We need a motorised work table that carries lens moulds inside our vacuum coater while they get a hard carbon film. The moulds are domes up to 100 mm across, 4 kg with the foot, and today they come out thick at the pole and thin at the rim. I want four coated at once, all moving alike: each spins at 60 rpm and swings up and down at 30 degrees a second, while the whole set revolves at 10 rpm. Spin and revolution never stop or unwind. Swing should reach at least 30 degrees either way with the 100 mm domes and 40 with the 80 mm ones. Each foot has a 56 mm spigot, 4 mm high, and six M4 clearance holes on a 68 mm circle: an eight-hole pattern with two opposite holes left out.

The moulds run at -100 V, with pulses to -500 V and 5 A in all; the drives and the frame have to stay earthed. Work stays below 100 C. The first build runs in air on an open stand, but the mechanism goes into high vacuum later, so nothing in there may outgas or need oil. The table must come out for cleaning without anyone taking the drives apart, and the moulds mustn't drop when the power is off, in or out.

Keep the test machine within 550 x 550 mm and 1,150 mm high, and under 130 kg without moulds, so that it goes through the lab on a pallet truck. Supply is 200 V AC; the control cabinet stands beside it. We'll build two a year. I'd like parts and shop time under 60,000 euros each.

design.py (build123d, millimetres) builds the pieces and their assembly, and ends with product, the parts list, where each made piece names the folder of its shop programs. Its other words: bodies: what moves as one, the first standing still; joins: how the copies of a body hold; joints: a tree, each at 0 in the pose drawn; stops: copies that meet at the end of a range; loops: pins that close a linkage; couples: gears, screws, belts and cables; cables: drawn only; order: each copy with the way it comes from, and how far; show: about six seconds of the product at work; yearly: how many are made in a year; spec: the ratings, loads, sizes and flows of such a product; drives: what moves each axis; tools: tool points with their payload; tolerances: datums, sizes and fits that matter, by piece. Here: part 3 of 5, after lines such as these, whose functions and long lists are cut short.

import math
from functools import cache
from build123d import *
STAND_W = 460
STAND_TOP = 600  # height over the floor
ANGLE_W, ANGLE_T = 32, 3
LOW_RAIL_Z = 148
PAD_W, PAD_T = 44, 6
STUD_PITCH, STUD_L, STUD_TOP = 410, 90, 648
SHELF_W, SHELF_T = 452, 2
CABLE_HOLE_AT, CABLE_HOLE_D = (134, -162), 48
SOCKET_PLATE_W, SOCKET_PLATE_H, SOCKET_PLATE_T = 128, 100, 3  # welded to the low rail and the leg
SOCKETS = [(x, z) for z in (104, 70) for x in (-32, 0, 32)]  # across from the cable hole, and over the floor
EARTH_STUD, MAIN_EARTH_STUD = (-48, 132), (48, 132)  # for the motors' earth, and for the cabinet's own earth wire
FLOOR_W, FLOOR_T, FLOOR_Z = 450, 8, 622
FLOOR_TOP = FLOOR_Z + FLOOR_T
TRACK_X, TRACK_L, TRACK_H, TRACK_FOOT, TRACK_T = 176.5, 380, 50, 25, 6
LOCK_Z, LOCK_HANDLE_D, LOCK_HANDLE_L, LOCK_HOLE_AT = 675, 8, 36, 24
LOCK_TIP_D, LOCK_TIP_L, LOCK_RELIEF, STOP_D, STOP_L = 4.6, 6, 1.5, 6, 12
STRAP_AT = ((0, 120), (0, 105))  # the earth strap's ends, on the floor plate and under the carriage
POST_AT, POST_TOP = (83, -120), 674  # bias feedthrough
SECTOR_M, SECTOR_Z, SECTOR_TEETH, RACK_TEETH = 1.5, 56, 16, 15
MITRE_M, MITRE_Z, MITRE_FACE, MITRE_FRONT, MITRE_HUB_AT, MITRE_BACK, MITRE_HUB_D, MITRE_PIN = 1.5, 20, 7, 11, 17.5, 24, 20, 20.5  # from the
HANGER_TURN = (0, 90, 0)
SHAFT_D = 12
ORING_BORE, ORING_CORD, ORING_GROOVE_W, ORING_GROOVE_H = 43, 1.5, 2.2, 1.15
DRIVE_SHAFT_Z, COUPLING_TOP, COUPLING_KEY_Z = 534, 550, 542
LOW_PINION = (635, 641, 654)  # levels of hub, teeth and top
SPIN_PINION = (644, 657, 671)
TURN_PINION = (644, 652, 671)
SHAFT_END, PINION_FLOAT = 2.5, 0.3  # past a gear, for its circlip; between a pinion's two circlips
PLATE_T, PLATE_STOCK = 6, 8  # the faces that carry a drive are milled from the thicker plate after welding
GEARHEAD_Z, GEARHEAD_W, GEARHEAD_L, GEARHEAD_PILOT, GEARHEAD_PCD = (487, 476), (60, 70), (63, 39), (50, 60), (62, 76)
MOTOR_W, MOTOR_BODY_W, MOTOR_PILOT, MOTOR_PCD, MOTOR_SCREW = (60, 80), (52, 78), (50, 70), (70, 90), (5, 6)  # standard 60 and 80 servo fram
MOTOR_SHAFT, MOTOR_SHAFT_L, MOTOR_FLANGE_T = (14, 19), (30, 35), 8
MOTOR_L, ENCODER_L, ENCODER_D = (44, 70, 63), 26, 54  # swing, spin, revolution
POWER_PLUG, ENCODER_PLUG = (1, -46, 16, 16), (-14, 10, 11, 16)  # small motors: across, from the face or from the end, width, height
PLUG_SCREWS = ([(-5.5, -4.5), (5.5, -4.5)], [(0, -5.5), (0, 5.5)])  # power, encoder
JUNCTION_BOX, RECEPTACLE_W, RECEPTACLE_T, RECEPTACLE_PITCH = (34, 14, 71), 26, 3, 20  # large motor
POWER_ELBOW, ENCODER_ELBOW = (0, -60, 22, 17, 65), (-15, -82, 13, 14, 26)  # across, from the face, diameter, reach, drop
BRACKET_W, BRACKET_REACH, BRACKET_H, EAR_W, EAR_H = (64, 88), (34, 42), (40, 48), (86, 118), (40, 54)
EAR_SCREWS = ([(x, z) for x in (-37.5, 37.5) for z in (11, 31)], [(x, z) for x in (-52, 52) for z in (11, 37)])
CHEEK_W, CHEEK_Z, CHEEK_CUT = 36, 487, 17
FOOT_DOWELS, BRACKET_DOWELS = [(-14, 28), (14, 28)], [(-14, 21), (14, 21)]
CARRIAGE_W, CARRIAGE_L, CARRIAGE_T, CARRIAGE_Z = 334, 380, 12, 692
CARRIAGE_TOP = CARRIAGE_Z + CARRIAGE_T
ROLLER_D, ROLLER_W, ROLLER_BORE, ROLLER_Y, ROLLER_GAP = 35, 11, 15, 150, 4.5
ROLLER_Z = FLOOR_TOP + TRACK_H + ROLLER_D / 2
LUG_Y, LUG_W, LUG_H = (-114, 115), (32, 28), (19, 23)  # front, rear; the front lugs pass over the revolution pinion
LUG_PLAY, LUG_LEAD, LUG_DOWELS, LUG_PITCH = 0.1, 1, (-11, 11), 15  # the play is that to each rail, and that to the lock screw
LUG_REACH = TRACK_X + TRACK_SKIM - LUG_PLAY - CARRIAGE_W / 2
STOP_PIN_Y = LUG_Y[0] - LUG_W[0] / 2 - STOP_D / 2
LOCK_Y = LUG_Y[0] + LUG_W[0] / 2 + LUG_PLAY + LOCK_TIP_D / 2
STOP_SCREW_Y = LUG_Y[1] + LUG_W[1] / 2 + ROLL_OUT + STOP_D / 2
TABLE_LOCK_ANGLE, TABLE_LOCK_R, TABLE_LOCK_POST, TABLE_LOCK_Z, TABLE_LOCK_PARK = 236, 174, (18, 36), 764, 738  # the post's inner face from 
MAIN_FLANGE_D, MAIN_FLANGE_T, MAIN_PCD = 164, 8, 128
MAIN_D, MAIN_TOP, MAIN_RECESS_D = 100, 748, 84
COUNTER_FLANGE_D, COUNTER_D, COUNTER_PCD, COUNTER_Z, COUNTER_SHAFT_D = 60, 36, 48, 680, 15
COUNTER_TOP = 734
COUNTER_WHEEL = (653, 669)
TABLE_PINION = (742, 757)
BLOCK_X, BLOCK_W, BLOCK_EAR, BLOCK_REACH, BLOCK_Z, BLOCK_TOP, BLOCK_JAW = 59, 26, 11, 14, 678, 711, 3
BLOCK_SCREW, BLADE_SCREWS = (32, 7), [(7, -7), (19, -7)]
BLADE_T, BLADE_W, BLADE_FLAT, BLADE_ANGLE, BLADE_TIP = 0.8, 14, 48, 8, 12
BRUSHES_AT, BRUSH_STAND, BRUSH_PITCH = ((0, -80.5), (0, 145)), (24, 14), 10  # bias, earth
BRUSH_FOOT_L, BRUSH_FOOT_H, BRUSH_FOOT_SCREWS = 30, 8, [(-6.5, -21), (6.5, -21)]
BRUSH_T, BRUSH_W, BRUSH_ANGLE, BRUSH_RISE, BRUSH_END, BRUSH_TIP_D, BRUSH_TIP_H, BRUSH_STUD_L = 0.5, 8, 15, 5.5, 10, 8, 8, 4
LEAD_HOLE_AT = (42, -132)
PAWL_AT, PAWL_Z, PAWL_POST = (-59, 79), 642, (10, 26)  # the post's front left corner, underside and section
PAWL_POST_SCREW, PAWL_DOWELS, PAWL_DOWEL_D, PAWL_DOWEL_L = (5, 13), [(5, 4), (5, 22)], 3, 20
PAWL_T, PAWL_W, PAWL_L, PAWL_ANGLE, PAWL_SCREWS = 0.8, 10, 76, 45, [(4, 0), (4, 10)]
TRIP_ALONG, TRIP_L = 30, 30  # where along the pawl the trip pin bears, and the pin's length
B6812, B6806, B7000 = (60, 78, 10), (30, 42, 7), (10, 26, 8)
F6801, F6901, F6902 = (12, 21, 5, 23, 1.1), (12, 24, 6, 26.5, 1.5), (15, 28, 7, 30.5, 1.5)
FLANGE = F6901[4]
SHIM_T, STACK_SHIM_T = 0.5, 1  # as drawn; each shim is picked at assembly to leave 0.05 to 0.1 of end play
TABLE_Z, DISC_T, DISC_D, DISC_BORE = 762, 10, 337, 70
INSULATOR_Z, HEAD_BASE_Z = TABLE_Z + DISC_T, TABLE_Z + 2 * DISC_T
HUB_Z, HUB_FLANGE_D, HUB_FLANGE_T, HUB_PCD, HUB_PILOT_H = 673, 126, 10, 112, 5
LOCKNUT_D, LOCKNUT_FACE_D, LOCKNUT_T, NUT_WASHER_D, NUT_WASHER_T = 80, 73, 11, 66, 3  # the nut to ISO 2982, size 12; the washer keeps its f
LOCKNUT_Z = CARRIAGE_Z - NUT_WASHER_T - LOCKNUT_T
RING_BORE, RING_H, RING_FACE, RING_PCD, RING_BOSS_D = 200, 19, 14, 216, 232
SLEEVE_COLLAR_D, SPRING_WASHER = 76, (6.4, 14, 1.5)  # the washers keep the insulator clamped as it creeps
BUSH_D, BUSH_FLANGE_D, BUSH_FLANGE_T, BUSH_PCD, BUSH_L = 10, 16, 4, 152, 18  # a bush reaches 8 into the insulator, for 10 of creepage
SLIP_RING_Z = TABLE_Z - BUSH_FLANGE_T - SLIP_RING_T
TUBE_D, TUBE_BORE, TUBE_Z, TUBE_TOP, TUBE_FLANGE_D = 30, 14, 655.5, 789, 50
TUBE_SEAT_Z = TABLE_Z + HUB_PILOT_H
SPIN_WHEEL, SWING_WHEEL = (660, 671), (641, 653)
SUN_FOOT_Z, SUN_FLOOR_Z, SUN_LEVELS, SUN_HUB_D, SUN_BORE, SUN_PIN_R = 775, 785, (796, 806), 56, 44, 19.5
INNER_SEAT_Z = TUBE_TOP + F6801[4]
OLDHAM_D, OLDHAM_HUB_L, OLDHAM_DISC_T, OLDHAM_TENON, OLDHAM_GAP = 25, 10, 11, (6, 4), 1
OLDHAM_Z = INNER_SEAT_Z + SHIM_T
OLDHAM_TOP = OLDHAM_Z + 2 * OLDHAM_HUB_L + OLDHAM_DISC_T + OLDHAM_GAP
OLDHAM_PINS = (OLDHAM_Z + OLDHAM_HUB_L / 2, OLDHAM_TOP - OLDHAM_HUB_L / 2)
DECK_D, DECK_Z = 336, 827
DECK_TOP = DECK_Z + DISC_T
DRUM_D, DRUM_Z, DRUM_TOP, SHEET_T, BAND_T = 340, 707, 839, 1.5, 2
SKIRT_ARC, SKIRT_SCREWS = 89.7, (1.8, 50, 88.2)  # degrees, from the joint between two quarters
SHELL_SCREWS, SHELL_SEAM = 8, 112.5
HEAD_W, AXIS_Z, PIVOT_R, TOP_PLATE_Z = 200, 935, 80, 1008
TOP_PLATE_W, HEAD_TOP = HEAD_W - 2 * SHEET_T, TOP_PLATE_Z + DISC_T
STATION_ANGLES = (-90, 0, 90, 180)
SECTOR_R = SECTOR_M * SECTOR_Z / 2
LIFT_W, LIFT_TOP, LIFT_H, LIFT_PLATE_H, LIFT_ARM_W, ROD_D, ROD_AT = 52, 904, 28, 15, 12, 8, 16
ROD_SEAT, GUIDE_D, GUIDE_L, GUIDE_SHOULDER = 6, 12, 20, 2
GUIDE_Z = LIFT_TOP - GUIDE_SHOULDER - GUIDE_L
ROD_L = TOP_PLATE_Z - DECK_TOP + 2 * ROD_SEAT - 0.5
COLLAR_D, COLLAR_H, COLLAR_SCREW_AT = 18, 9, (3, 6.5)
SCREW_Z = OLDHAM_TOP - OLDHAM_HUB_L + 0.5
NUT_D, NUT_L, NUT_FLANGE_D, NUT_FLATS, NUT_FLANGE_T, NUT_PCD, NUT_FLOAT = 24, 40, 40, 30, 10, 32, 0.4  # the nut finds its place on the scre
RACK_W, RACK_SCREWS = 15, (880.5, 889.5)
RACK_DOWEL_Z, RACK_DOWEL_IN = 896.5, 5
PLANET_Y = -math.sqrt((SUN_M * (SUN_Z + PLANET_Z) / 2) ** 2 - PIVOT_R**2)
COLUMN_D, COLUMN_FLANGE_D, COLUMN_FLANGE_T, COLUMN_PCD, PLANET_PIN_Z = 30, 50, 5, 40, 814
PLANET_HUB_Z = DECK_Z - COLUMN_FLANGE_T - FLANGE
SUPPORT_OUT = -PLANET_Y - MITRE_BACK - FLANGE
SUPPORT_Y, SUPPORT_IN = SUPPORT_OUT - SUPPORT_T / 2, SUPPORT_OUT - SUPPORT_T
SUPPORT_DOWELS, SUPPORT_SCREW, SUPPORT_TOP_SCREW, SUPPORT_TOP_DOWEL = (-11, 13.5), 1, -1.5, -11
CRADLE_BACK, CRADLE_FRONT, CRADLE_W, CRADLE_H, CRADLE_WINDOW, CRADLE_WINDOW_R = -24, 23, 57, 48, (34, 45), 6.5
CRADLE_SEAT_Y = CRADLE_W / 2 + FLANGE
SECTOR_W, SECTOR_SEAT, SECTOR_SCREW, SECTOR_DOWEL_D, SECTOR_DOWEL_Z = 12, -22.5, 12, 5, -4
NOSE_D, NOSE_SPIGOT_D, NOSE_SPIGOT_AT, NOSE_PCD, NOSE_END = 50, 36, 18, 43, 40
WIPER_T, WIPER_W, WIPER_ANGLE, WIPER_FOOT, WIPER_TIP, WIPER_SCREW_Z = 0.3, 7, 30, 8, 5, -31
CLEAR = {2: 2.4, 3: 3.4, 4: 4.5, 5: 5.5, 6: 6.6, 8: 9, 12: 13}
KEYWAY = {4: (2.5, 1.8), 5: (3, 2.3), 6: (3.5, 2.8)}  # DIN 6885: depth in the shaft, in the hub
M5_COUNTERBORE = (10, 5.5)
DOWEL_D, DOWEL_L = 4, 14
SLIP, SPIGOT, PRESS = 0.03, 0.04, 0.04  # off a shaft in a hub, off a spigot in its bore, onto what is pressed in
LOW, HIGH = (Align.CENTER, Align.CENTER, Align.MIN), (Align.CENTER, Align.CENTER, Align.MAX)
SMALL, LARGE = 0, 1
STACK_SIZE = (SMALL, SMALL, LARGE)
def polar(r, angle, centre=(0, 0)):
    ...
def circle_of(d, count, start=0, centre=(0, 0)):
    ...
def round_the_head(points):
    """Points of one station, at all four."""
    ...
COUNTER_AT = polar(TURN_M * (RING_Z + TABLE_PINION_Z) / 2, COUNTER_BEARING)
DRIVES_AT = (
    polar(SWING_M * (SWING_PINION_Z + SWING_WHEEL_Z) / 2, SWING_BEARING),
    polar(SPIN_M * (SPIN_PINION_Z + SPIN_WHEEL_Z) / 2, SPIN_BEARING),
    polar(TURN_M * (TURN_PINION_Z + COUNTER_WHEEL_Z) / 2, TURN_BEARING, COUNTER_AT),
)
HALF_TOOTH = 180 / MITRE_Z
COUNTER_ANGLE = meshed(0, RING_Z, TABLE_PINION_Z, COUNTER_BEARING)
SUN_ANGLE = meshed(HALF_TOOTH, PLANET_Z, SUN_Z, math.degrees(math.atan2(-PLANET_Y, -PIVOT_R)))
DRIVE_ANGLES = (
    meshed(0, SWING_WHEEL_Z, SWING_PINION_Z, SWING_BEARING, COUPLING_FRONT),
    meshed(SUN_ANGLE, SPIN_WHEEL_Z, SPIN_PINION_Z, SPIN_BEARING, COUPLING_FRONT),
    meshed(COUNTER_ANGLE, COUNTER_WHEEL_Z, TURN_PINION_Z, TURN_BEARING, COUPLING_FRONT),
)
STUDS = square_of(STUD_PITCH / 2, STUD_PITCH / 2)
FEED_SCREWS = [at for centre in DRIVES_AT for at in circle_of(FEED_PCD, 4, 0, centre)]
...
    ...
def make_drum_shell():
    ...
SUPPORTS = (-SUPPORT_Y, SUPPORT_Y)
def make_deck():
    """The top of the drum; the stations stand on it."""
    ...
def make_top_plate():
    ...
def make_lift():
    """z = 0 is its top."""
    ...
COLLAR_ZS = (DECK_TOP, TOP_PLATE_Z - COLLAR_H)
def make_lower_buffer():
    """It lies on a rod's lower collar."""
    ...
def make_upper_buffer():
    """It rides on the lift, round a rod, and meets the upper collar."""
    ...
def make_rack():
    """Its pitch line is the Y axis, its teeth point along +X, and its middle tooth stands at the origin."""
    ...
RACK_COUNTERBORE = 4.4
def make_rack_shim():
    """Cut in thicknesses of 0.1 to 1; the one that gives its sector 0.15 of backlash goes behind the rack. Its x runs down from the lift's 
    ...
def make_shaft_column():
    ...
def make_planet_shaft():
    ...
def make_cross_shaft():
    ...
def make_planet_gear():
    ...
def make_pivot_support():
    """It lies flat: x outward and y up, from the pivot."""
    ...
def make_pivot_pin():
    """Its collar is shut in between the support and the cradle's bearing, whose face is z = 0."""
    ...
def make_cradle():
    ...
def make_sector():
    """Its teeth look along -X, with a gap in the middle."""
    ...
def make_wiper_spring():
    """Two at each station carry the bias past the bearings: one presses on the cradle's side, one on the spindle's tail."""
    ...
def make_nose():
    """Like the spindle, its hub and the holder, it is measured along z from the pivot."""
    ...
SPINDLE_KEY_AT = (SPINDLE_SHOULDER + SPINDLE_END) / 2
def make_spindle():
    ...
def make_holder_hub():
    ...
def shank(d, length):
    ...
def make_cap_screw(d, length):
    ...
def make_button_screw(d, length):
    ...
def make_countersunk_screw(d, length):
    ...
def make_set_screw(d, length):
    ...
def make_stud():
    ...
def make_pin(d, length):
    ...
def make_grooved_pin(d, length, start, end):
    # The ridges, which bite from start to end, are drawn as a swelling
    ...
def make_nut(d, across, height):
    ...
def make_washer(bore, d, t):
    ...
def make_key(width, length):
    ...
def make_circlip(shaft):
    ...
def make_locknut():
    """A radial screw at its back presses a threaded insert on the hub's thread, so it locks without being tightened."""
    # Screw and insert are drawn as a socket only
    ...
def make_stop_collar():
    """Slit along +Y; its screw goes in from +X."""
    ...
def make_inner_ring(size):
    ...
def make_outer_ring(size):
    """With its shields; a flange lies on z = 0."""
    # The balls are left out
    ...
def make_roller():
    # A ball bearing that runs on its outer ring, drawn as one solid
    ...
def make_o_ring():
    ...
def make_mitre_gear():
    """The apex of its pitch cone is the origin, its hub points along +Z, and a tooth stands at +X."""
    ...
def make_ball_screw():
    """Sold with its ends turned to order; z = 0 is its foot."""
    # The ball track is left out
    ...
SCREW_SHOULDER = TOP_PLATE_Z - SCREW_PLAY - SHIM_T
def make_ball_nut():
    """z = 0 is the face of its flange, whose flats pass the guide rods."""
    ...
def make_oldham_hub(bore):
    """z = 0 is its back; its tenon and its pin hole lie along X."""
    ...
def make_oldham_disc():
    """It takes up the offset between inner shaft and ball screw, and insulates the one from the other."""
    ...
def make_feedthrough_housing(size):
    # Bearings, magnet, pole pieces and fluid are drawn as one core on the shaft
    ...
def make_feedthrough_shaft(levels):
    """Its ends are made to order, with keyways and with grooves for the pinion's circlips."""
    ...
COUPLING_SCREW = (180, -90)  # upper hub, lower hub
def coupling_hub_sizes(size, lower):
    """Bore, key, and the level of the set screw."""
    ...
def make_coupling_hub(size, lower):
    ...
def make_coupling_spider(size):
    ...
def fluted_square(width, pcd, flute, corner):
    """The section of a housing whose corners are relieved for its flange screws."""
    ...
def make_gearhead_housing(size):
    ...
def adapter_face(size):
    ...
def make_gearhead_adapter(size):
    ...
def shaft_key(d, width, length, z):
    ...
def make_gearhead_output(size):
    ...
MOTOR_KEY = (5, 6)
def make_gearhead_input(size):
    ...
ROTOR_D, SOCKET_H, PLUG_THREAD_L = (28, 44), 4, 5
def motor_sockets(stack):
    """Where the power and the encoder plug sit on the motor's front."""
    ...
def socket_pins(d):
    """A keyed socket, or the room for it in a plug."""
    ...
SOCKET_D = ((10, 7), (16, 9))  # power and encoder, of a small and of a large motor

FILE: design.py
@cache
def make_motor(stack):
    size, length = STACK_SIZE[stack], MOTOR_L[stack]
    width, body, end = MOTOR_W[size], MOTOR_BODY_W[size], MOTOR_L[stack] + ENCODER_L
    with BuildPart() as motor:
        with BuildSketch():
            RectangleRounded(width, width, 4)
        extrude(amount=-MOTOR_FLANGE_T)
        extrude(fluted_square(body, MOTOR_PCD[size], MOTOR_SCREW[size] + 0.5, 4), amount=length, dir=(0, 0, -1))
        Cylinder((MOTOR_PILOT[size] - SPIGOT) / 2, 3, align=LOW)
        if size == LARGE:
            Cylinder(ENCODER_D / 2, end, align=HIGH)
            with Locations((0, -body / 2, -2)):
                Box(*JUNCTION_BOX, align=(Align.CENTER, Align.MAX, Align.MAX))
            with Locations((ENCODER_ELBOW[0], 0, ENCODER_ELBOW[1])):
                Box(ENCODER_ELBOW[2], ENCODER_D / 2, ENCODER_ELBOW[2] + 1, align=(Align.CENTER, Align.MAX, Align.CENTER))
            with Locations(facing(motor_sockets(stack)[0], (0, -1, 0))):  # the power receptacle's flange and its screws
                Box(RECEPTACLE_W, RECEPTACLE_W, RECEPTACLE_T, align=HIGH)
                with GridLocations(RECEPTACLE_PITCH, RECEPTACLE_PITCH, 2, 2):
                    add(make_cap_screw(2, RECEPTACLE_T))
        else:
            extrude(fluted_square(body - 1, MOTOR_PCD[size], MOTOR_SCREW[size] + 0.5, 4), amount=length + 1, dir=(0, 0, -1))
            extrude(Pos(0, 0, -length - 1) * fluted_square(body, MOTOR_PCD[size], MOTOR_SCREW[size] + 0.5, 4), amount=ENCODER_L - 1, dir=(0, 0, -1))
            for at, screws in zip(motor_sockets(stack), PLUG_SCREWS):
                tapped(facing(at, (0, -1, 0)), screws, 2, PLUG_THREAD_L)
        for at, d in zip(motor_sockets(stack), SOCKET_D[size]):
            extrude(facing(at, (0, -1, 0)) * socket_pins(d), amount=SOCKET_H, both=True)
        holes(Plane.XY.offset(3), [(0, 0)], MOTOR_SHAFT[size] + 0.1, length + 6)
        holes(Plane.XY.offset(-12), [(0, 0)], ROTOR_D[size] + 1, length - 16)
        holes(Plane.XY, circle_of(MOTOR_PCD[size], 4, 45), CLEAR[MOTOR_SCREW[size]], MOTOR_FLANGE_T)
    return motor.part


@cache
def make_rotor(stack):
    size, length = STACK_SIZE[stack], MOTOR_L[stack]
    d, end, rotor = MOTOR_SHAFT[size], MOTOR_SHAFT_L[size], ROTOR_D[size]
    with BuildPart() as shaft:
        revolve(half_section([(0, -length - 2), (d, -length - 2), (d, 4.5 - length), (rotor, 4.5 - length), (rotor, -12.5), (d, -12.5), (d, end), (0, end)]), Axis.Z)
        shaft_key(d, MOTOR_KEY[size], 20, end - 12)
    return shaft.part


# Bought: electrics. A plug's z = 0 lies on the motor, and its +Y is up.

PLUG_T, PLUG_NECK = 12, 5
CABLE_D, POWER_CABLE_D = 5.5, 9


@cache
def make_flat_plug(encoder):
    width, height = (ENCODER_PLUG if encoder else POWER_PLUG)[2:]
    with BuildPart() as plug:
        with BuildSketch():
            RectangleRounded(width, height, 1.5)
        extrude(amount=PLUG_T)
        fillet(plug.faces().sort_by(Axis.Z)[-1].edges(), 1)
        with Locations(facing((0, height / 2, PLUG_T / 2), (0, 1, 0))):
            Cylinder(CABLE_D / 2 + 1.2, PLUG_NECK, align=LOW)
        extrude(socket_pins(SOCKET_D[SMALL][encoder]), amount=SOCKET_H + 0.5, mode=Mode.SUBTRACT)
        holes(Plane.XY.offset(PLUG_T), PLUG_SCREWS[encoder], CLEAR[2], PLUG_T)
    return plug.part


@cache
def make_elbow_plug(d, reach, drop, socket):
    with BuildPart() as plug:
        Cylinder(d / 2, reach, align=LOW)
        Cylinder(d / 2 + 1, reach / 3, align=LOW)
        with Locations((0, 0, reach)):
            Sphere(d / 2 + 0.5)
        nut, boot = 0.5 * drop, 0.66 * drop
        down = facing((0, 0, reach), (0, -1, 0))
        outlet = half_section([(0, 0), (d - 1, 0), (d - 1, nut), (d + 4, nut), (d + 4, boot), (0.68 * d, boot), (0.55 * d, drop), (0, drop)])
        revolve(down.location * outlet, Axis(down.origin, down.z_dir))
        extrude(socket_pins(socket), amount=SOCKET_H + 0.5, mode=Mode.SUBTRACT)
    return plug.part


PANEL_THREAD, PANEL_FRONT, PANEL_BACK, PANEL_CLAMP_D, PANEL_NUT = 20, 13, 28, 15, (23, 2)
PANEL_CODES, EARTH_LEAD = (0, 80, 120), 2  # where the key of each power socket stands, in degrees; how much longer its earth pin is


@cache
def make_panel_socket(pins, key=0, lead=0):
    """With a shell over its contacts that ends in a cable clamp; z = 0 is the back of the panel."""
    with BuildPart() as socket:
        revolve(half_section([(0, -PANEL_BACK), (PANEL_CLAMP_D, -PANEL_BACK), (PANEL_CLAMP_D, 7 - PANEL_BACK), (PANEL_THREAD, 11 - PANEL_BACK), (PANEL_THREAD, -2.5), (24, -2.5), (24, 0),
                              (PANEL_THREAD, 0), (PANEL_THREAD, PANEL_FRONT), (17, PANEL_FRONT), (17, 1), (0, 1)], 0.3), Axis.Z)
        for k, at in enumerate(circle_of(11, pins, 90 + 180 / pins)):
            with Locations(at):
                Cylinder(1, PANEL_FRONT - 4 + (lead if k == 0 else 0), align=LOW)
        with Locations(stands(polar(8.5, 90 + key), 1, key)):
            Box(2.2, 1.2, PANEL_FRONT, align=LOW, mode=Mode.SUBTRACT)
    return socket.part


TIE_W, TIE_T, TIE_HEAD, TIE_PITCH = 2.5, 1, (4.7, 5, 3.6), 6


def make_cable_tie():
    """Closed round two cables that lie along Y, one over the other."""
    with BuildPart() as tie:
        with BuildSketch(Plane.XZ):
            SlotCenterToCenter(TIE_PITCH, CABLE_D + 2 * TIE_T, rotation=90)
            SlotCenterToCenter(TIE_PITCH, CABLE_D, rotation=90, mode=Mode.SUBTRACT)
        extrude(amount=TIE_W / 2, both=True)
        with Locations((0, 0, (TIE_PITCH + CABLE_D + TIE_T) / 2)):
            Box(*TIE_HEAD, align=LOW)
    return tie.part


def make_brush_tip():
    with BuildPart() as tip:
        revolve(half_section([*shank(3, BRUSH_STUD_L), (3, 0), (BRUSH_TIP_D, 0), (BRUSH_TIP_D, BRUSH_TIP_H), (0, BRUSH_TIP_H)], 0.3), Axis.Z)
    return tip.part


def make_grommet():
    bore, lip = CABLE_HOLE_D - 8, CABLE_HOLE_D + 8
    with BuildPart() as grommet:
        revolve(half_section([(bore, -2), (lip, -2), (lip, 0), (CABLE_HOLE_D, 0), (CABLE_HOLE_D, SHELF_T), (lip, SHELF_T), (lip, SHELF_T + 2), (bore, SHELF_T + 2)], 0.6), Axis.Z)
    return grommet.part


POST_NECK = 26


def make_bias_post():
    """z = 0 lies on the floor plate; its coaxial socket hangs below."""
    top = POST_TOP - FLOOR_TOP
    with BuildPart() as post:
        revolve(half_section([(0, -POST_NECK), (8, -POST_NECK), (8, -POST_NECK - 12), (12, -POST_NECK - 12), (12, -POST_NECK), (16, -POST_NECK), (16, 0), (38, 0), (38, 16), (20, 16),
                              (20, top - 4), (14, top - 4), (14, top), (0, top)], 0.8), Axis.Z)
    return post.part


def make_earthing_cap():
    """It joins the centre contact of the bias post's socket to the earthed shell; z = 0 is the end of the post's neck."""
    # Its key lock is left out
    with BuildPart() as cap:
        revolve(half_section([(0, -15), (20, -15), (20, -1), (12, -1), (12, -12), (3, -12), (3, 0), (0, 0)]), Axis.Z)
    return cap.part


TERMINAL_T, TERMINAL_L, TERMINAL_BARREL = 0.8, 12, 4


def make_ring_terminal(screw):
    with BuildPart() as terminal:
        with BuildSketch():
            Circle(screw + 0.3)
            Rectangle(TERMINAL_L, 3, align=(Align.MIN, Align.CENTER))
            Circle(screw / 2 + 0.1, mode=Mode.SUBTRACT)
        extrude(amount=TERMINAL_T)
        with Locations(facing((TERMINAL_L, 0, TERMINAL_BARREL / 2 + 0.1), (-1, 0, 0))):
            Cylinder(TERMINAL_BARREL / 2, 6, align=LOW)
    return terminal.part


# Places

UP, DOWN = (0, 0, 1), (0, 0, -1)
STACKS = SWING, SPIN, TURN = range(3)
PINIONS = (LOW_PINION, SPIN_PINION, TURN_PINION)


def stands(point, z, angle=0):
    return Pos(*point, z) * Rot(0, 0, angle)


def hangs(point, z):
    return Pos(*point, z) * Rot(180, 0, 0)


def looks(origin, way, x=None):
    return facing(origin, way, x).location


def keyed(d, width, z):
    return looks((d / 2 - KEYWAY[width][0], 0, z), (1, 0, 0), UP)


def across(length, z, angle=0):
    """A cross pin."""
    return looks((*polar(-length / 2, angle), z), (*polar(1, angle), 0))


def pair(low, high):
    """Two bearings, by their outer faces."""
    return [Pos(0, 0, low), hangs((0, 0), high)]


CENTRE = (0, 0)
UPRIGHT = Rot(90, 0, 0)
QUARTERS = [Rot(0, 0, 90 * k) for k in range(4)]
HALVES = QUARTERS[::2]
HANGERS = [stands(at, 0, turn) for at, turn in zip(DRIVES_AT, HANGER_TURN)]
SHAFTS = [stands(at, 0, angle) for at, angle in zip(DRIVES_AT, DRIVE_ANGLES)]
GEARHEADS = [stands(at, GEARHEAD_Z[size]) for at, size in zip(DRIVES_AT, STACK_SIZE)]
MOTORS = [at * Pos(0, 0, adapter_face(size)) for at, size in zip(GEARHEADS, STACK_SIZE)]
COUNTER, TUBE = stands(COUNTER_AT, 0, COUNTER_ANGLE), Rot(0, 0, SUN_ANGLE)
STATIONS = [Pos(0, 0, AXIS_Z) * Rot(0, 0, angle) * Pos(PIVOT_R, 0, 0) for angle in STATION_ANGLES]
COLUMNS = [station * Pos(0, PLANET_Y, -AXIS_Z) for station in STATIONS]
PLANETS = [column * Rot(0, 0, HALF_TOOTH) for column in COLUMNS]
NOSES = [station * looks((0, 0, 0), (1, 0, 0), UP) for station in STATIONS]
SPINDLES = [nose * Rot(0, 0, HALF_TOOTH) for nose in NOSES]
CROSSES = [station * looks((0, 0, 0), (0, -1, 0), UP) for station in STATIONS]
OUTER_MITRES = [cross * hangs(CENTRE, -PLANET_Y) for cross in CROSSES]
PLANET_MITRES = [planet * hangs(CENTRE, AXIS_Z) for planet in PLANETS]
RACKS = [station * Pos(-SECTOR_R, 0, 0) * UPRIGHT for station in STATIONS]
LIFT_FACES = [Rot(0, 0, angle) * looks((LIFT_W / 2, 0, LIFT_TOP), (1, 0, 0), DOWN) for angle in STATION_ANGLES]
PANEL = [looks((CABLE_HOLE_AT[0] + x, SOCKET_PLATE_T - STAND_W / 2, z), (0, -1, 0)) for x, z in SOCKETS]
EARTH = looks((CABLE_HOLE_AT[0] + EARTH_STUD[0], SOCKET_PLATE_T - STAND_W / 2, EARTH_STUD[1]), (0, 1, 0))
MAIN_EARTH = looks((CABLE_HOLE_AT[0] + MAIN_EARTH_STUD[0], -STAND_W / 2, MAIN_EARTH_STUD[1]), (0, -1, 0))
RAILS = [half * Pos(TRACK_X, 0, FLOOR_TOP) for half in HALVES]
STOP_PINS, LOCKS, STOP_SCREWS = ([Pos(0, y, LOCK_Z) * half * looks((TRACK_X + TRACK_T, 0, 0), (1, 0, 0)) for half in HALVES] for y in (STOP_PIN_Y, LOCK_Y, STOP_SCREW_Y))
FRONT_LUGS = [Pos(0, LUG_Y[0], CARRIAGE_Z + CARRIAGE_T / 2) * half * looks((CARRIAGE_W / 2, 0, 0), (1, 0, 0)) for half in HALVES]
COLLARS = [half * stands(RODS[0], z) for z in COLLAR_ZS for half in HALVES]
ROLLERS = [half * looks((CARRIAGE_W / 2, y, ROLLER_Z), (1, 0, 0)) for half in HALVES for y in (-ROLLER_Y, ROLLER_Y)]
BLOCK = Pos(BLOCK_X, -CARRIAGE_L / 2, BLOCK_Z)
TABLE_LOCK = stands(polar(TABLE_LOCK_R, TABLE_LOCK_ANGLE), CARRIAGE_TOP, TABLE_LOCK_ANGLE)
BRUSHES = [stands(at, z) for at, z in zip(BRUSHES_AT, BRUSH_ZS)]
BRUSH_SPRINGS = [brush * Pos(-BRUSH_STAND[0] / 2, 0, 0) * legs_of(BRUSH)[2].location.inverse() for brush in BRUSHES]
BRUSH_ENDS = [spring * leg.location * Pos(BRUSH_END / 2, 0, 0) for spring in BRUSH_SPRINGS for leg in legs_of(BRUSH)[::4]]
TERMINALS = [BLOCK * hangs(BLADE_SCREWS[0], -BLADE_T) * Rot(0, 0, 200), BRUSHES[0] * stands(BRUSH_SCREWS[0], BRUSH_T, 90)]
STRAP_ENDS = [stands(STRAP_AT[0], FLOOR_TOP, 90), hangs(STRAP_AT[1], CARRIAGE_Z) * Rot(0, 0, -90)]
TIES = [stands((9, -172), 391, -109), stands((47, -118), 389, -137)]  # on the cables of the spin and of the swing motor
PLUGS = [[motor * looks(at, (0, -1, 0)) for at in motor_sockets(stack)] for stack, motor in enumerate(MOTORS)]

COUNTER_BEARINGS = [COUNTER * at for at in pair(COUNTER_Z - FLANGE, COUNTER_TOP + FLANGE)]
MAIN_BEARINGS = pair(CARRIAGE_Z, MAIN_TOP)
TUBE_BEARINGS = pair(HUB_Z, TUBE_SEAT_Z)
SHAFT_BEARINGS = pair(TUBE_Z - F6801[4], INNER_SEAT_Z)
SCREW_BEARINGS = [hangs(CENTRE, DECK_TOP), Pos(0, 0, TOP_PLATE_Z)]
COLUMN_BEARINGS = [column * at for column in COLUMNS for at in pair(PLANET_HUB_Z, AXIS_Z - MITRE_BACK)]
CRADLE_BEARINGS = [cross * at for cross in CROSSES for at in pair(-CRADLE_SEAT_Y, CRADLE_SEAT_Y)]
SUPPORT_BEARINGS = [cross * at for cross in CROSSES for at in pair(SUPPORT_IN - FLANGE, SUPPORT_OUT + FLANGE)]
SPINDLE_BEARINGS = [nose * at for nose in NOSES for at in pair(MITRE_BACK, NOSE_END)]


def on_hangers(size, *places):
    return [hanger * place for hanger, own in zip(HANGERS, STACK_SIZE) if own == size for place in places]


def upright(size, y):
    """A plate of a hanger or bracket, so far behind the bracket's shelf."""
    return Pos(0, BRACKET_REACH[size] + y + PLATE_T, GEARHEAD_Z[size]) * UPRIGHT


def sides(size, y, z):
    """Two cheeks or gussets."""
    return on_hangers(size, *[Plane.YZ.location * Pos(BRACKET_REACH[size] + y, z, x) for x in (-BRACKET_W[size] / 2, BRACKET_W[size] / 2 - PLATE_T)])


def foot(size):
    return Pos(0, BRACKET_REACH[size] + PLATE_T, FLOOR_Z - PLATE_T)


def gearhead_screws(stack):
    return [GEARHEADS[stack] * stands(at, PLATE_T) for at in circle_of(GEARHEAD_PCD[STACK_SIZE[stack]], 4, 45)]


def motor_screws(stack):
    return [MOTORS[stack] * hangs(at, -MOTOR_FLANGE_T) for at in circle_of(MOTOR_PCD[STACK_SIZE[stack]], 4, 45)]


def coupling_screw(stack, lower):
    bore, _, level = coupling_hub_sizes(STACK_SIZE[stack], lower)
    return SHAFTS[stack] * rim(bore + 16, COUPLING_TOP + level, COUPLING_SCREW[lower]).location


def each(places, piece):
    return [place * piece for place in places]


def at_stations(frames, *places):
    return [frame * place for frame in frames for place in places]


if __name__ == "__main__":
    mitre, mitre_pin, dowel = make_mitre_gear(), make_grooved_pin(3, MITRE_HUB_D, 6.5, 13.5), make_grooved_pin(DOWEL_D, DOWEL_L, 0.5, 6)
    corner, bush, short_dowel = -STAND_W / 2, make_insulating_bush(), make_grooved_pin(DOWEL_D, 2 * PLATE_T, 0.5, 5.5)
    couplings = [shaft * Pos(0, 0, COUPLING_TOP) for shaft in SHAFTS]
    outputs = [shaft * Pos(0, 0, GEARHEAD_Z[size]) for shaft, size in zip(SHAFTS, STACK_SIZE)]
    assembly = Compound(children=[
        *each([q * Pos(corner, corner, (STAND_TOP + PAD_T) / 2) for q in QUARTERS], make_leg()),  # Leg
        *each([q * at for at in (Pos(0, corner, LOW_RAIL_Z), Pos(0, corner, STAND_TOP) * Rot(-90, 0, 0)) for q in QUARTERS], make_stand_rail()),  # Stand rail
        *each([q * stands(STUDS[2], z, 180) for z in (0, STAND_TOP) for q in QUARTERS], make_stand_pad()),  # Stand pad
        Pos(0, 0, LOW_RAIL_Z + ANGLE_T) * make_shelf(),  # Shelf-1
        Pos(CABLE_HOLE_AT[0], corner + SOCKET_PLATE_T, LOW_RAIL_Z) * UPRIGHT * make_socket_plate(),  # Socket plate-1
        stands(CABLE_HOLE_AT, LOW_RAIL_Z + ANGLE_T) * make_grommet(),  # Grommet-1
        PANEL[0] * make_panel_socket(4, PANEL_CODES[SPIN], EARTH_LEAD),  # Spin power socket-1
        PANEL[1] * make_panel_socket(6, PANEL_CODES[SWING], EARTH_LEAD),  # Swing power socket-1
        PANEL[2] * make_panel_socket(4, PANEL_CODES[TURN], EARTH_LEAD),  # Revolution power socket-1
        *each(PANEL[3:], make_panel_socket(6, 180)),  # Encoder socket
        *each([at * Pos(0, 0, SOCKET_PLATE_T) for at in PANEL], make_nut(PANEL_THREAD, *PANEL_NUT)),  # Socket nut
        EARTH * hangs(CENTRE, -SOCKET_PLATE_T) * make_cap_screw(4, 10),  # Earth stud-1
        EARTH * make_ring_terminal(4),  # Earth terminal-1
        EARTH * Pos(0, 0, TERMINAL_T) * make_washer(4.3, 8, 0.5),  # Earth lock washer-1
        EARTH * Pos(0, 0, TERMINAL_T + 0.5) * make_nut(4, 7, 3.2),  # Earth nut-1
        MAIN_EARTH * hangs(CENTRE, -SOCKET_PLATE_T) * make_cap_screw(6, 20),  # Main earth stud-1
        MAIN_EARTH * make_washer(6.4, 11, 0.7),  # Main earth lock washer-1
        *each([MAIN_EARTH * Pos(0, 0, 0.7 + z) for z in (0, 5.2)], make_nut(6, 10, 5.2)),  # Main earth nut
        *each([stands(at, STUD_TOP) for at in STUDS], make_stud()),  # Levelling stud
        *each([stands(at, z) for z in (STAND_TOP + PAD_T, FLOOR_Z - 6) for at in STUDS], make_nut(12, 18, 6)),  # Levelling nut
        *each([stands(at, FLOOR_TOP) for at in STUDS], make_washer(13, 24, 2.5)),  # Stud washer
        *each([stands(at, FLOOR_TOP + 2.5) for at in STUDS], make_nut(12, 18, 10.8)),  # Stud nut
        Pos(0, 0, FLOOR_Z) * make_floor_plate(),  # Floor plate-1
        RAILS[0] * make_right_track_rail(),  # Right track rail-1
        RAILS[1] * make_left_track_rail(),  # Left track rail-1
        *each([stands(at, FLOOR_TOP + TRACK_T) for at in TRACK_HOLES], make_cap_screw(6, 12)),  # Track screw

        *each([hangs(at, FLOOR_TOP + TRACK_T) for at in TRACK_PINS], dowel),  # Track dowel
        *each(at_stations(STOP_PINS, hangs(CENTRE, 0)), make_grooved_pin(STOP_D, STOP_L, 0.5, 5.5)),  # Stop pin
        *each(STOP_SCREWS, make_cap_screw(6, STOP_L)),  # Stop screw
        stands(TRIP_AT, FLOOR_Z) * make_grooved_pin(DOWEL_D, TRIP_L, 0.5, FLOOR_T - 0.5),  # Trip pin-1
        *each(STRAP_ENDS, make_ring_terminal(5)),  # Strap terminal
        *each(at_stations(STRAP_ENDS, Pos(0, 0, TERMINAL_T)), make_cap_screw(5, 8)),  # Strap screw
        stands(POST_AT, FLOOR_TOP) * make_bias_post(),  # Bias post-1
        stands(POST_AT, FLOOR_Z - 8) * make_nut(16, 24, 8),  # Post nut-1
        stands(POST_AT, FLOOR_TOP - POST_NECK) * make_earthing_cap(),  # Earthing cap-1

        stands(DRIVES_AT[SWING], FLOOR_Z) * make_feedthrough_housing(SMALL),  # Swing feedthrough housing-1
        SHAFTS[SWING] * Pos(0, 0, FLOOR_Z) * make_feedthrough_shaft(LOW_PINION),  # Swing feedthrough shaft-1
        stands(DRIVES_AT[SPIN], FLOOR_Z) * make_feedthrough_housing(SMALL),  # Spin feedthrough housing-1
        SHAFTS[SPIN] * Pos(0, 0, FLOOR_Z) * make_feedthrough_shaft(SPIN_PINION),  # Spin feedthrough shaft-1
        stands(DRIVES_AT[TURN], FLOOR_Z) * make_feedthrough_housing(LARGE),  # Revolution feedthrough housing-1
        SHAFTS[TURN] * Pos(0, 0, FLOOR_Z) * make_feedthrough_shaft(TURN_PINION),  # Revolution feedthrough shaft-1
        *each([stands(at, FLOOR_Z - ORING_GROOVE_H / 2) for at in DRIVES_AT], make_o_ring()),  # Feedthrough O-ring
        *each([stands(at, FLOOR_TOP) for at in FEED_SCREWS], make_cap_screw(4, 16)),  # Feedthrough screw
        *each([shaft * Pos(0, 0, z) for shaft, levels in zip(SHAFTS, PINIONS) for z in (levels[0] - 1, levels[2] + PINION_FLOAT)], make_circlip(12)),  # Drive shaft circlip
        *each([shaft * keyed(SHAFT_D, 4, COUPLING_KEY_Z) for shaft in SHAFTS], make_key(4, 12)),  # Coupling key
        SHAFTS[SWING] * keyed(SHAFT_D, 4, pinion_key(LOW_PINION)[1]) * make_key(4, 12),  # Short pinion key-1
        *each([shaft * keyed(SHAFT_D, 4, pinion_key(SPIN_PINION)[1]) for shaft in SHAFTS[SPIN:]], make_key(4, 16)),  # Long pinion key
        SHAFTS[SWING] * Pos(0, 0, LOW_PINION[1]) * make_swing_pinion(),  # Swing pinion-1
        SHAFTS[SPIN] * Pos(0, 0, SPIN_PINION[1]) * make_spin_pinion(),  # Spin pinion-1
        SHAFTS[TURN] * Pos(0, 0, TURN_PINION[1]) * make_revolution_pinion(),  # Revolution pinion-1

        *each(on_hangers(SMALL, foot(SMALL)), make_small_hanger_foot()),  # Small hanger foot
        *each(on_hangers(LARGE, foot(LARGE)), make_large_hanger_foot()),  # Large hanger foot
        *each(on_hangers(SMALL, upright(SMALL, PLATE_T)), make_small_hanger_plate()),  # Small hanger plate
        *each(on_hangers(LARGE, upright(LARGE, PLATE_T)), make_large_hanger_plate()),  # Large hanger plate
        *each(sides(SMALL, 2 * PLATE_T, CHEEK_Z) + sides(LARGE, 2 * PLATE_T, CHEEK_Z), make_hanger_cheek()),  # Hanger cheek
        *each([hangs(at, FLOOR_Z - PLATE_T) for at in HANGER_SCREWS], make_cap_screw(6, 12)),  # Hanger screw
        *each([hangs(at, FLOOR_TOP) for at in HANGER_DOWELS], dowel),  # Hanger dowel
        *each(on_hangers(SMALL, upright(SMALL, 0)), make_small_bracket_back()),  # Small bracket back
        *each(on_hangers(LARGE, upright(LARGE, 0)), make_large_bracket_back()),  # Large bracket back
        *each(on_hangers(SMALL, Pos(0, 0, GEARHEAD_Z[SMALL])), make_small_bracket_shelf()),  # Small bracket shelf
        *each(on_hangers(LARGE, Pos(0, 0, GEARHEAD_Z[LARGE])), make_large_bracket_shelf()),  # Large bracket shelf
        *each(sides(SMALL, 0, GEARHEAD_Z[SMALL] + PLATE_T) + sides(LARGE, 0, GEARHEAD_Z[LARGE] + PLATE_T), make_bracket_gusset()),  # Bracket gusset
        *each([hanger * upright(size, 0) * stands(at, PLATE_T) for hanger, size in zip(HANGERS, STACK_SIZE) for at in EAR_SCREWS[size]], make_cap_screw(5, 12)),  # Bracket screw
        *each([hanger * upright(size, PLATE_T) * stands(at, 0) for hanger, size in zip(HANGERS, STACK_SIZE) for at in BRACKET_DOWELS], short_dowel),  # Bracket dowel

        *[at * make_coupling_hub(size, False) for at, size in zip(couplings[:TURN], STACK_SIZE)],  # Small coupling upper hub
        *[at * make_coupling_hub(size, True) for at, size in zip(couplings[:TURN], STACK_SIZE)],  # Small coupling lower hub
        *each(couplings[:TURN], make_coupling_spider(SMALL)),  # Small coupling spider
        couplings[TURN] * make_coupling_hub(LARGE, False),  # Large coupling upper hub-1
        couplings[TURN] * make_coupling_hub(LARGE, True),  # Large coupling lower hub-1
        couplings[TURN] * make_coupling_spider(LARGE),  # Large coupling spider-1
        *each([coupling_screw(stack, lower) for stack in STACKS for lower in (False, True)], make_set_screw(4, 8)),  # Coupling set screw
        GEARHEADS[SWING] * make_gearhead_housing(SMALL),  # Swing gearhead housing-1
        GEARHEADS[SWING] * make_gearhead_adapter(SMALL),  # Swing gearhead adapter-1
        GEARHEADS[SWING] * make_gearhead_input(SMALL),  # Swing gearhead input-1
        outputs[SWING] * make_gearhead_output(SMALL),  # Swing gearhead output-1
        GEARHEADS[SPIN] * make_gearhead_housing(SMALL),  # Spin gearhead housing-1
        GEARHEADS[SPIN] * make_gearhead_adapter(SMALL),  # Spin gearhead adapter-1
        GEARHEADS[SPIN] * make_gearhead_input(SMALL),  # Spin gearhead input-1
        outputs[SPIN] * make_gearhead_output(SMALL),  # Spin gearhead output-1
        GEARHEADS[TURN] * make_gearhead_housing(LARGE),  # Revolution gearhead housing-1
        GEARHEADS[TURN] * make_gearhead_adapter(LARGE),  # Revolution gearhead adapter-1
        GEARHEADS[TURN] * make_gearhead_input(LARGE),  # Revolution gearhead input-1
        outputs[TURN] * make_gearhead_output(LARGE),  # Revolution gearhead output-1
        *each(gearhead_screws(SWING) + gearhead_screws(SPIN), make_cap_screw(4, 12)),  # Small gearhead screw
        *each(gearhead_screws(TURN), make_cap_screw(5, 12)),  # Large gearhead screw
        MOTORS[SWING] * make_motor(SWING),  # Swing motor-1
        MOTORS[SWING] * make_rotor(SWING),  # Swing rotor-1
        MOTORS[SPIN] * make_motor(SPIN),  # Spin motor-1
        MOTORS[SPIN] * make_rotor(SPIN),  # Spin rotor-1
        MOTORS[TURN] * make_motor(TURN),  # Revolution motor-1
        MOTORS[TURN] * make_rotor(TURN),  # Revolution rotor-1
        *each(motor_screws(SWING) + motor_screws(SPIN), make_cap_screw(5, 20)),  # Small motor screw
        *each(motor_screws(TURN), make_cap_screw(6, 20)),  # Large motor screw
        *each([plugs[0] for plugs in PLUGS[:TURN]], make_flat_plug(0)),  # Flat power plug
        *each([plugs[1] for plugs in PLUGS[:TURN]], make_flat_plug(1)),  # Flat encoder plug
        *each([plug * stands(at, PLUG_T) for plugs in PLUGS[:TURN] for plug, screws in zip(plugs, PLUG_SCREWS) for at in screws], make_cap_screw(2, 16)),  # Plug screw
        PLUGS[TURN][0] * make_elbow_plug(*POWER_ELBOW[2:], SOCKET_D[LARGE][0]),  # Elbow power plug-1
        PLUGS[TURN][1] * make_elbow_plug(*ENCODER_ELBOW[2:], SOCKET_D[LARGE][1]),  # Elbow encoder plug-1
        *each(TIES, make_cable_tie()),  # Cable tie

        Pos(0, 0, CARRIAGE_Z) * make_carriage_plate(),  # Carriage plate-1
        *each(ROLLERS, make_roller_axle()),  # Roller axle
        *each(at_stations(ROLLERS, Pos(0, 0, ROLLER_GAP)), make_roller()),  # Roller
        *each(at_stations(ROLLERS, Pos(0, 0, ROLLER_GAP + ROLLER_W)), make_washer(6.4, 18, 1.6)),  # Roller washer
        *each(at_stations(ROLLERS, Pos(0, 0, ROLLER_GAP + ROLLER_W + 1.6)), make_cap_screw(6, 30)),  # Roller screw
        *each(FRONT_LUGS, make_front_lug()),  # Front lug
        *each(at_stations(FRONT_LUGS, Pos(0, 0, LUG_REACH)), make_cap_screw(6, 20)),  # Front lug screw
        *each(at_stations(FRONT_LUGS, *[Pos(x, 0, -DOWEL_L / 2) for x in LUG_DOWELS]), dowel),  # Lug dowel
        *each([Pos(0, LUG_Y[1], CARRIAGE_Z) * half * Pos(CARRIAGE_W / 2, 0, 0) for half in HALVES], make_rear_lug()),  # Rear lug
        *each([stands(at, CARRIAGE_TOP - M5_COUNTERBORE[1]) for at in LUG_SCREWS], make_cap_screw(5, 16)),  # Rear lug screw
        *each(LOCKS, make_lock_screw()),  # Lock screw
        stands(PAWL_AT, PAWL_Z) * make_pawl_post(),  # Pawl post-1
        stands(PAWL_POST_HOLE, CARRIAGE_TOP) * make_cap_screw(5, 20),  # Pawl post screw-1
        *each([hangs(at, CARRIAGE_TOP) for at in PAWL_PINS], make_grooved_pin(PAWL_DOWEL_D, PAWL_DOWEL_L, 0.5, PAWL_DOWEL_L / 2)),  # Pawl post dowel
        PAWL_SEAT * make_parking_pawl(),  # Parking pawl-1
        *each([PAWL_SEAT * stands(at, PAWL_T) for at in PAWL_SCREWS], make_cap_screw(3, 8)),  # Pawl screw
        TABLE_LOCK * make_table_lock_post(),  # Table lock post-1
        *each([hangs(at, CARRIAGE_Z) for at in TABLE_LOCK_SCREWS], make_cap_screw(6, 25)),  # Lock post screw
        TABLE_LOCK * looks((TABLE_LOCK_POST[0] / 2, TABLE_LOCK_POST[1] / 2, TABLE_LOCK_PARK - CARRIAGE_TOP), (0, 1, 0)) * make_cap_screw(8, 35),  # Table lock screw-1
        Pos(0, 0, CARRIAGE_Z) * make_main_housing(),  # Main housing-1
        *each([hangs(at, CARRIAGE_Z - MAIN_FLANGE_T) for at in circle_of(MAIN_PCD, 6)], make_cap_screw(8, 20)),  # Main housing screw
        *each(MAIN_BEARINGS, make_inner_ring(B6812)),  # Main bearing inner
        *each(MAIN_BEARINGS, make_outer_ring(B6812)),  # Main bearing outer
        stands(COUNTER_AT, CARRIAGE_Z) * make_countershaft_housing(),  # Countershaft housing-1
        *each([hangs(at, CARRIAGE_Z - MAIN_FLANGE_T) for at in circle_of(COUNTER_PCD, 4, 45, COUNTER_AT)], make_cap_screw(5, 16)),  # Countershaft housing screw
        *each(COUNTER_BEARINGS, make_inner_ring(F6902)),  # Countershaft bearing inner
        *each(COUNTER_BEARINGS, make_outer_ring(F6902)),  # Countershaft bearing outer
        COUNTER * Pos(0, 0, COUNTER_WHEEL[0]) * make_countershaft(),  # Countershaft-1
        COUNTER * Pos(0, 0, COUNTER_WHEEL[0]) * make_countershaft_wheel(),  # Countershaft wheel-1
        COUNTER * Pos(0, 0, TABLE_PINION[0]) * make_table_pinion(),  # Table pinion-1
        COUNTER * Pos(0, 0, COUNTER_TOP + FLANGE) * make_washer(15.1, 21, STACK_SHIM_T),  # Countershaft shim-1
        *each([COUNTER * keyed(COUNTER_SHAFT_D, 5, z) for z in COUNTER_KEYS], make_key(5, 16)),  # Countershaft key
        *each([COUNTER * Pos(0, 0, z) for z in (COUNTER_WHEEL[0] - 1, TABLE_PINION[1])], make_circlip(15)),  # Countershaft circlip

        BLOCK * make_bias_block(),  # Bias block-1
        *each([Pos(BLOCK_X, -CARRIAGE_L / 2, 0) * at for at in (stands(BLOCK_SCREW, CARRIAGE_TOP + BLOCK_JAW), hangs(BLOCK_SCREW, CARRIAGE_Z - BLOCK_JAW))], make_cap_screw(4, 8)),  # Block screw
        stands(BLADE_ROOT, BLOCK_Z - BLADE_T, 90) * make_contact_blade(),  # Contact blade-1
        stands(BRUSHES_AT[0], CARRIAGE_TOP) * make_brush_stand(),  # Brush stand-1
        stands(BRUSHES_AT[1], CARRIAGE_TOP) * make_earth_brush_stand(),  # Earth brush stand-1
        *each([stands(at, CARRIAGE_TOP + BRUSH_FOOT_H) for at in STAND_SCREWS], make_cap_screw(4, 16)),  # Brush stand screw
        *each(BRUSH_SPRINGS, make_brush_spring()),  # Brush spring
        *each(at_stations(BRUSH_ENDS, Pos(0, 0, BRUSH_T)), make_brush_tip()),  # Brush tip
        *each(at_stations(BRUSH_ENDS, hangs(CENTRE, 0)), make_nut(3, 5.5, 2.4)),  # Brush tip nut
        *each(TERMINALS, make_ring_terminal(3)),  # Ring terminal
        *each([*at_stations(TERMINALS, Pos(0, 0, TERMINAL_T)), BLOCK * hangs(BLADE_SCREWS[1], -BLADE_T), BRUSHES[0] * stands(BRUSH_SCREWS[1], BRUSH_T)], make_button_screw(3, 8)),  # Contact screw
        *each([BRUSHES[1] * stands(at, BRUSH_T) for at in BRUSH_SCREWS], make_button_screw(3, 8)),  # Earth brush screw
        *each([stands(at, TABLE_Z) for at in circle_of(BUSH_PCD, 6, 30)] + [hangs(LEAD_HOLE_AT, CARRIAGE_TOP)], bush),  # Insulating bush
        Pos(0, 0, SLIP_RING_Z) * make_slip_ring(),  # Slip ring-1
        *each([hangs(at, SLIP_RING_Z) for at in circle_of(BUSH_PCD, 6, 30)], make_washer(*SPRING_WASHER)),  # Spring washer
        *each([hangs(at, SLIP_RING_Z - SPRING_WASHER[2]) for at in circle_of(BUSH_PCD, 6, 30)], make_cap_screw(6, 40)),  # Head base screw

        Pos(0, 0, TABLE_Z) * make_table(),  # Table-1
        Pos(0, 0, TABLE_Z) * make_hub(),  # Hub-1
        *each([hangs(at, TABLE_Z - HUB_FLANGE_T) for at in circle_of(HUB_PCD, 6)], make_cap_screw(6, 16)),  # Hub screw
        Pos(0, 0, LOCKNUT_Z) * make_locknut(),  # Locknut-1
        Pos(0, 0, LOCKNUT_Z + LOCKNUT_T) * make_locknut_washer(),  # Locknut washer-1
        Pos(0, 0, TABLE_Z) * make_ring_gear(),  # Ring gear-1
        *each([hangs(at, TABLE_Z - RING_H) for at in circle_of(RING_PCD, 6)], make_cap_screw(6, 25)),  # Ring gear screw
        *each([hangs(at, TABLE_Z + DOWEL_L / 2) for at in RING_DOWELS], dowel),  # Ring gear dowel
        Pos(0, 0, INSULATOR_Z) * make_centring_sleeve(),  # Centring sleeve-1
        Pos(0, 0, INSULATOR_Z) * make_insulator(),  # Insulator-1
        Pos(0, 0, HEAD_BASE_Z) * make_head_base(),  # Head base-1
        *each(TUBE_BEARINGS, make_inner_ring(B6806)),  # Tube bearing inner
        *each(TUBE_BEARINGS, make_outer_ring(B6806)),  # Tube bearing outer
        TUBE * Pos(0, 0, TUBE_SEAT_Z) * make_middle_tube(),  # Middle tube-1
        TUBE * Pos(0, 0, SPIN_WHEEL[0]) * make_spin_wheel(),  # Spin wheel-1
        TUBE * Pos(0, 0, SPIN_WHEEL[0] - STACK_SHIM_T) * make_washer(30.1, 42, STACK_SHIM_T),  # Tube shim-1
        TUBE * keyed(TUBE_D, 6, SPIN_WHEEL_KEY_Z) * make_key(6, 12),  # Spin wheel key-1
        TUBE * Pos(0, 0, SUN_FOOT_Z) * make_sun_gear(),  # Sun gear-1
        *each([TUBE * stands(at, SUN_FOOT_Z - 6) for at in SUN_PINS], dowel),  # Sun drive pin
        *each([TUBE * Pos(0, 0, z) for z in (SPIN_WHEEL[0] - STACK_SHIM_T - 1.5, SUN_FLOOR_Z + 0.1)], make_circlip(30)),  # Tube circlip
        *each(SHAFT_BEARINGS, make_inner_ring(F6801)),  # Shaft bearing inner
        *each(SHAFT_BEARINGS, make_outer_ring(F6801)),  # Shaft bearing outer
        Pos(0, 0, SWING_WHEEL[0]) * make_inner_shaft(),  # Inner shaft-1
        Pos(0, 0, SWING_WHEEL[0]) * make_swing_wheel(),  # Swing wheel-1
        keyed(SHAFT_D, 4, SWING_WHEEL_KEY_Z) * make_key(4, 10),  # Swing wheel key-1
        Pos(0, 0, SWING_WHEEL[0] - 1) * make_circlip(12),  # Inner shaft circlip-1
        Pos(0, 0, INNER_SEAT_Z) * make_washer(12.1, 18, SHIM_T),  # Inner shaft shim-1
        Pos(0, 0, OLDHAM_Z) * make_oldham_hub(SHAFT_D),  # Oldham lower hub-1
        Pos(0, 0, OLDHAM_Z + OLDHAM_HUB_L) * make_oldham_disc(),  # Oldham disc-1
        hangs(CENTRE, OLDHAM_TOP) * Rot(0, 0, 90) * make_oldham_hub(B7000[0]),  # Oldham upper hub-1
        *each([across(24, OLDHAM_PINS[0]), across(24, OLDHAM_PINS[1], 90)], make_grooved_pin(4, 24, 8, 16)),  # Coupling pin

        *each([stands(CENTRE, DRUM_Z, angle + 45 + (90 - SKIRT_ARC) / 2) for angle in STATION_ANGLES], make_drum_skirt()),  # Drum skirt
        stands(CENTRE, INSULATOR_Z + 0.2, SHELL_SEAM) * make_drum_band(),  # Drum band-1
        stands(CENTRE, HEAD_BASE_Z + 0.2, SHELL_SEAM) * make_drum_shell(),  # Drum shell-1
        *each([rim(DRUM_D, TABLE_Z + DISC_T / 2, angle).location for angle in SKIRT_ANGLES], make_button_screw(3, 6)),  # Skirt screw
        *each([rim(DISC_D + 2 * BAND_T, INSULATOR_Z + DISC_T / 2, angle).location for angle in SHELL_ANGLES], make_button_screw(3, 10)),  # Band screw
        *each([rim(DRUM_D, HEAD_BASE_Z + DISC_T / 2, angle).location for angle in SHELL_ANGLES], make_button_screw(3, 6)),  # Shell screw

        *each([stands(at, HEAD_BASE_Z + DISC_T) for at in DECK_POSTS], make_deck_post()),  # Deck post
        Pos(0, 0, DECK_Z) * make_deck(),  # Deck-1
        *each([stands(at, DECK_TOP) for at in DECK_POSTS], make_countersunk_screw(6, 55)),  # Deck screw
        *each(SCREW_BEARINGS, make_inner_ring(B7000)),  # Screw bearing inner
        *each(SCREW_BEARINGS, make_outer_ring(B7000)),  # Screw bearing outer
        Pos(0, 0, SCREW_Z) * make_ball_screw(),  # Ball screw-1
        Pos(0, 0, SCREW_SHOULDER) * make_washer(10.1, 16, SHIM_T),  # Ball screw shim-1
        stands(CENTRE, LIFT_TOP, 45) * make_ball_nut(),  # Ball nut-1
        *each([stands(at, LIFT_TOP + NUT_FLANGE_T) for at in circle_of(NUT_PCD, 4)], make_cap_screw(4, 16)),  # Ball nut screw
        Pos(0, 0, LIFT_TOP) * make_lift(),  # Lift-1
        *each([stands(at, DECK_TOP - ROD_SEAT) for at in RODS], make_pin(ROD_D - 0.01, ROD_L)),  # Guide rod
        *each([stands(at, GUIDE_Z) for at in RODS], plain_sleeve(ROD_D + 0.1, GUIDE_D + PRESS, GUIDE_L)),  # Guide bush
        *each(COLLARS, make_stop_collar()),  # Stop collar
        *each(at_stations(COLLARS, looks((*COLLAR_SCREW_AT, COLLAR_H / 2), (1, 0, 0))), make_cap_screw(3, 8)),  # Collar screw
        *each([stands(at, COLLAR_ZS[0] + COLLAR_H) for at in RODS], make_lower_buffer()),  # Lower buffer
        *each([stands(at, LIFT_TOP) for at in RODS], make_upper_buffer()),  # Upper buffer
        *each(RACKS, make_rack()),  # Rack
        *each(at_stations(RACKS, *[looks((-1.25 * SECTOR_M - RACK_COUNTERBORE, z - AXIS_Z, 0), (1, 0, 0)) for z in RACK_SCREWS]), make_cap_screw(4, 12)),  # Rack screw
        *each(LIFT_FACES, make_rack_shim()),  # Rack shim
        *each(at_stations(LIFT_FACES, hangs((LIFT_TOP - RACK_DOWEL_Z, 0), DOWEL_L - RACK_DOWEL_IN)), dowel),  # Rack dowel
        Pos(0, 0, TOP_PLATE_Z) * make_top_plate(),  # Top plate-1
        *each([stands(at, HEAD_TOP - M5_COUNTERBORE[1]) for at in round_the_head([(SUPPORT_TOP_SCREW, y) for y in SUPPORTS])], make_cap_screw(5, 12)),  # Top plate screw
        *each([hangs(at, TOP_PLATE_Z + DOWEL_L / 2) for at in TOP_DOWELS], dowel),  # Top plate dowel

        *each(at_stations(COLUMNS, Pos(0, 0, DECK_Z)), make_shaft_column()),  # Shaft column
        *each(at_stations(COLUMNS, *[hangs(at, DECK_Z - COLUMN_FLANGE_T) for at in COLUMN_SCREWS]), make_cap_screw(5, 12)),  # Column screw
        *each(COLUMN_BEARINGS, make_inner_ring(F6901)),  # Column bearing inner
        *each(COLUMN_BEARINGS, make_outer_ring(F6901)),  # Column bearing outer
        *each(at_stations(PLANETS, Pos(0, 0, SUN_LEVELS[0])), make_planet_shaft()),  # Planet shaft
        *each(at_stations(PLANETS, Pos(0, 0, SUN_LEVELS[0])), make_planet_gear()),  # Planet gear
        *each(at_stations(PLANETS, across(MITRE_HUB_D, PLANET_PIN_Z), across(MITRE_HUB_D, AXIS_Z - MITRE_PIN)), mitre_pin),  # Planet pin
        *each(PLANET_MITRES, mitre),  # Planet mitre

        *each(at_stations(STATIONS, *[Pos(0, y, 0) * UPRIGHT for y in SUPPORTS]), make_pivot_support()),  # Pivot support
        *each([stands(at, DECK_TOP - 6) for at in round_the_head([(x, y) for y in SUPPORTS for x in SUPPORT_DOWELS])], dowel),  # Support dowel
        *each([hangs(at, DECK_Z) for at in round_the_head([(SUPPORT_SCREW, y) for y in SUPPORTS])], make_cap_screw(6, 20)),  # Support screw
        *each(SUPPORT_BEARINGS, make_inner_ring(F6901)),  # Support bearing inner
        *each(SUPPORT_BEARINGS, make_outer_ring(F6901)),  # Support bearing outer
        *each(at_stations(CROSSES, Pos(0, 0, CRADLE_SEAT_Y)), make_washer(12.1, 18, SHIM_T)),  # Shim
        *each(at_stations(CROSSES, hangs(CENTRE, -CRADLE_SEAT_Y)), make_pivot_pin()),  # Pivot pin
        *each(STATIONS, make_cradle()),  # Cradle
        *each(CRADLE_BEARINGS, make_inner_ring(F6901)),  # Cradle bearing inner
        *each(CRADLE_BEARINGS, make_outer_ring(F6901)),  # Cradle bearing outer
        *each(at_stations(STATIONS, UPRIGHT), make_sector()),  # Sector
        *each(at_stations(NOSES, hangs((SECTOR_DOWEL_Z, 0), SECTOR_SEAT + 5)), make_grooved_pin(SECTOR_DOWEL_D, 12, 0.5, 5)),  # Sector dowel
        *each(at_stations(NOSES, Pos(SECTOR_SCREW, 0, WIPER_T - CRADLE_WINDOW[0] / 2), Pos(-SECTOR_SCREW, 0, -CRADLE_WINDOW[0] / 2)), make_cap_screw(4, 12)),  # Sector screw
        *each(at_stations(NOSES, stands((SECTOR_SCREW + WIPER_FOOT / 2, 0), -CRADLE_WINDOW[0] / 2, 180)) + at_stations(CROSSES, Pos(WIPER_SCREW_Z - WIPER_FOOT / 2, 0, -SUPPORT_IN)), make_wiper_spring()),  # Wiper spring
        *each(at_stations(CROSSES, Pos(WIPER_SCREW_Z, 0, WIPER_T - SUPPORT_IN)), make_button_screw(4, 6)),  # Wiper screw

        *each(at_stations(CROSSES, Pos(0, 0, MITRE_FRONT)), make_cross_shaft()),  # Cross shaft
        *each(CROSSES, mitre),  # Inner mitre
        *each(OUTER_MITRES, mitre),  # Outer mitre
        *each(at_stations(CROSSES, across(MITRE_HUB_D, MITRE_PIN), across(MITRE_HUB_D, -PLANET_Y - MITRE_PIN)), mitre_pin),  # Cross shaft pin
        *each(NOSES, make_nose()),  # Nose
        *each(at_stations(NOSES, *[stands(at, NOSE_END - FLANGE) for at in circle_of(NOSE_PCD, 4, 45)]), make_cap_screw(3, 20)),  # Nose screw
        *each(SPINDLE_BEARINGS, make_inner_ring(F6902)),  # Spindle bearing inner
        *each(SPINDLE_BEARINGS, make_outer_ring(F6902)),  # Spindle bearing outer
        *each(SPINDLES, make_spindle()),  # Spindle
        *each(SPINDLES, mitre),  # Spindle mitre
        *each(at_stations(SPINDLES, across(MITRE_HUB_D, MITRE_PIN)), mitre_pin),  # Spindle pin
        *each(at_stations(SPINDLES, keyed(SHAFT_D, 4, SPINDLE_KEY_AT)), make_key(4, 8)),  # Spindle key
        *each(at_stations(SPINDLES, Pos(0, 0, NOSE_END)), make_washer(15.1, 21, SHIM_T)),  # Spindle shim
        *each(SPINDLES, make_holder_hub()),  # Holder hub
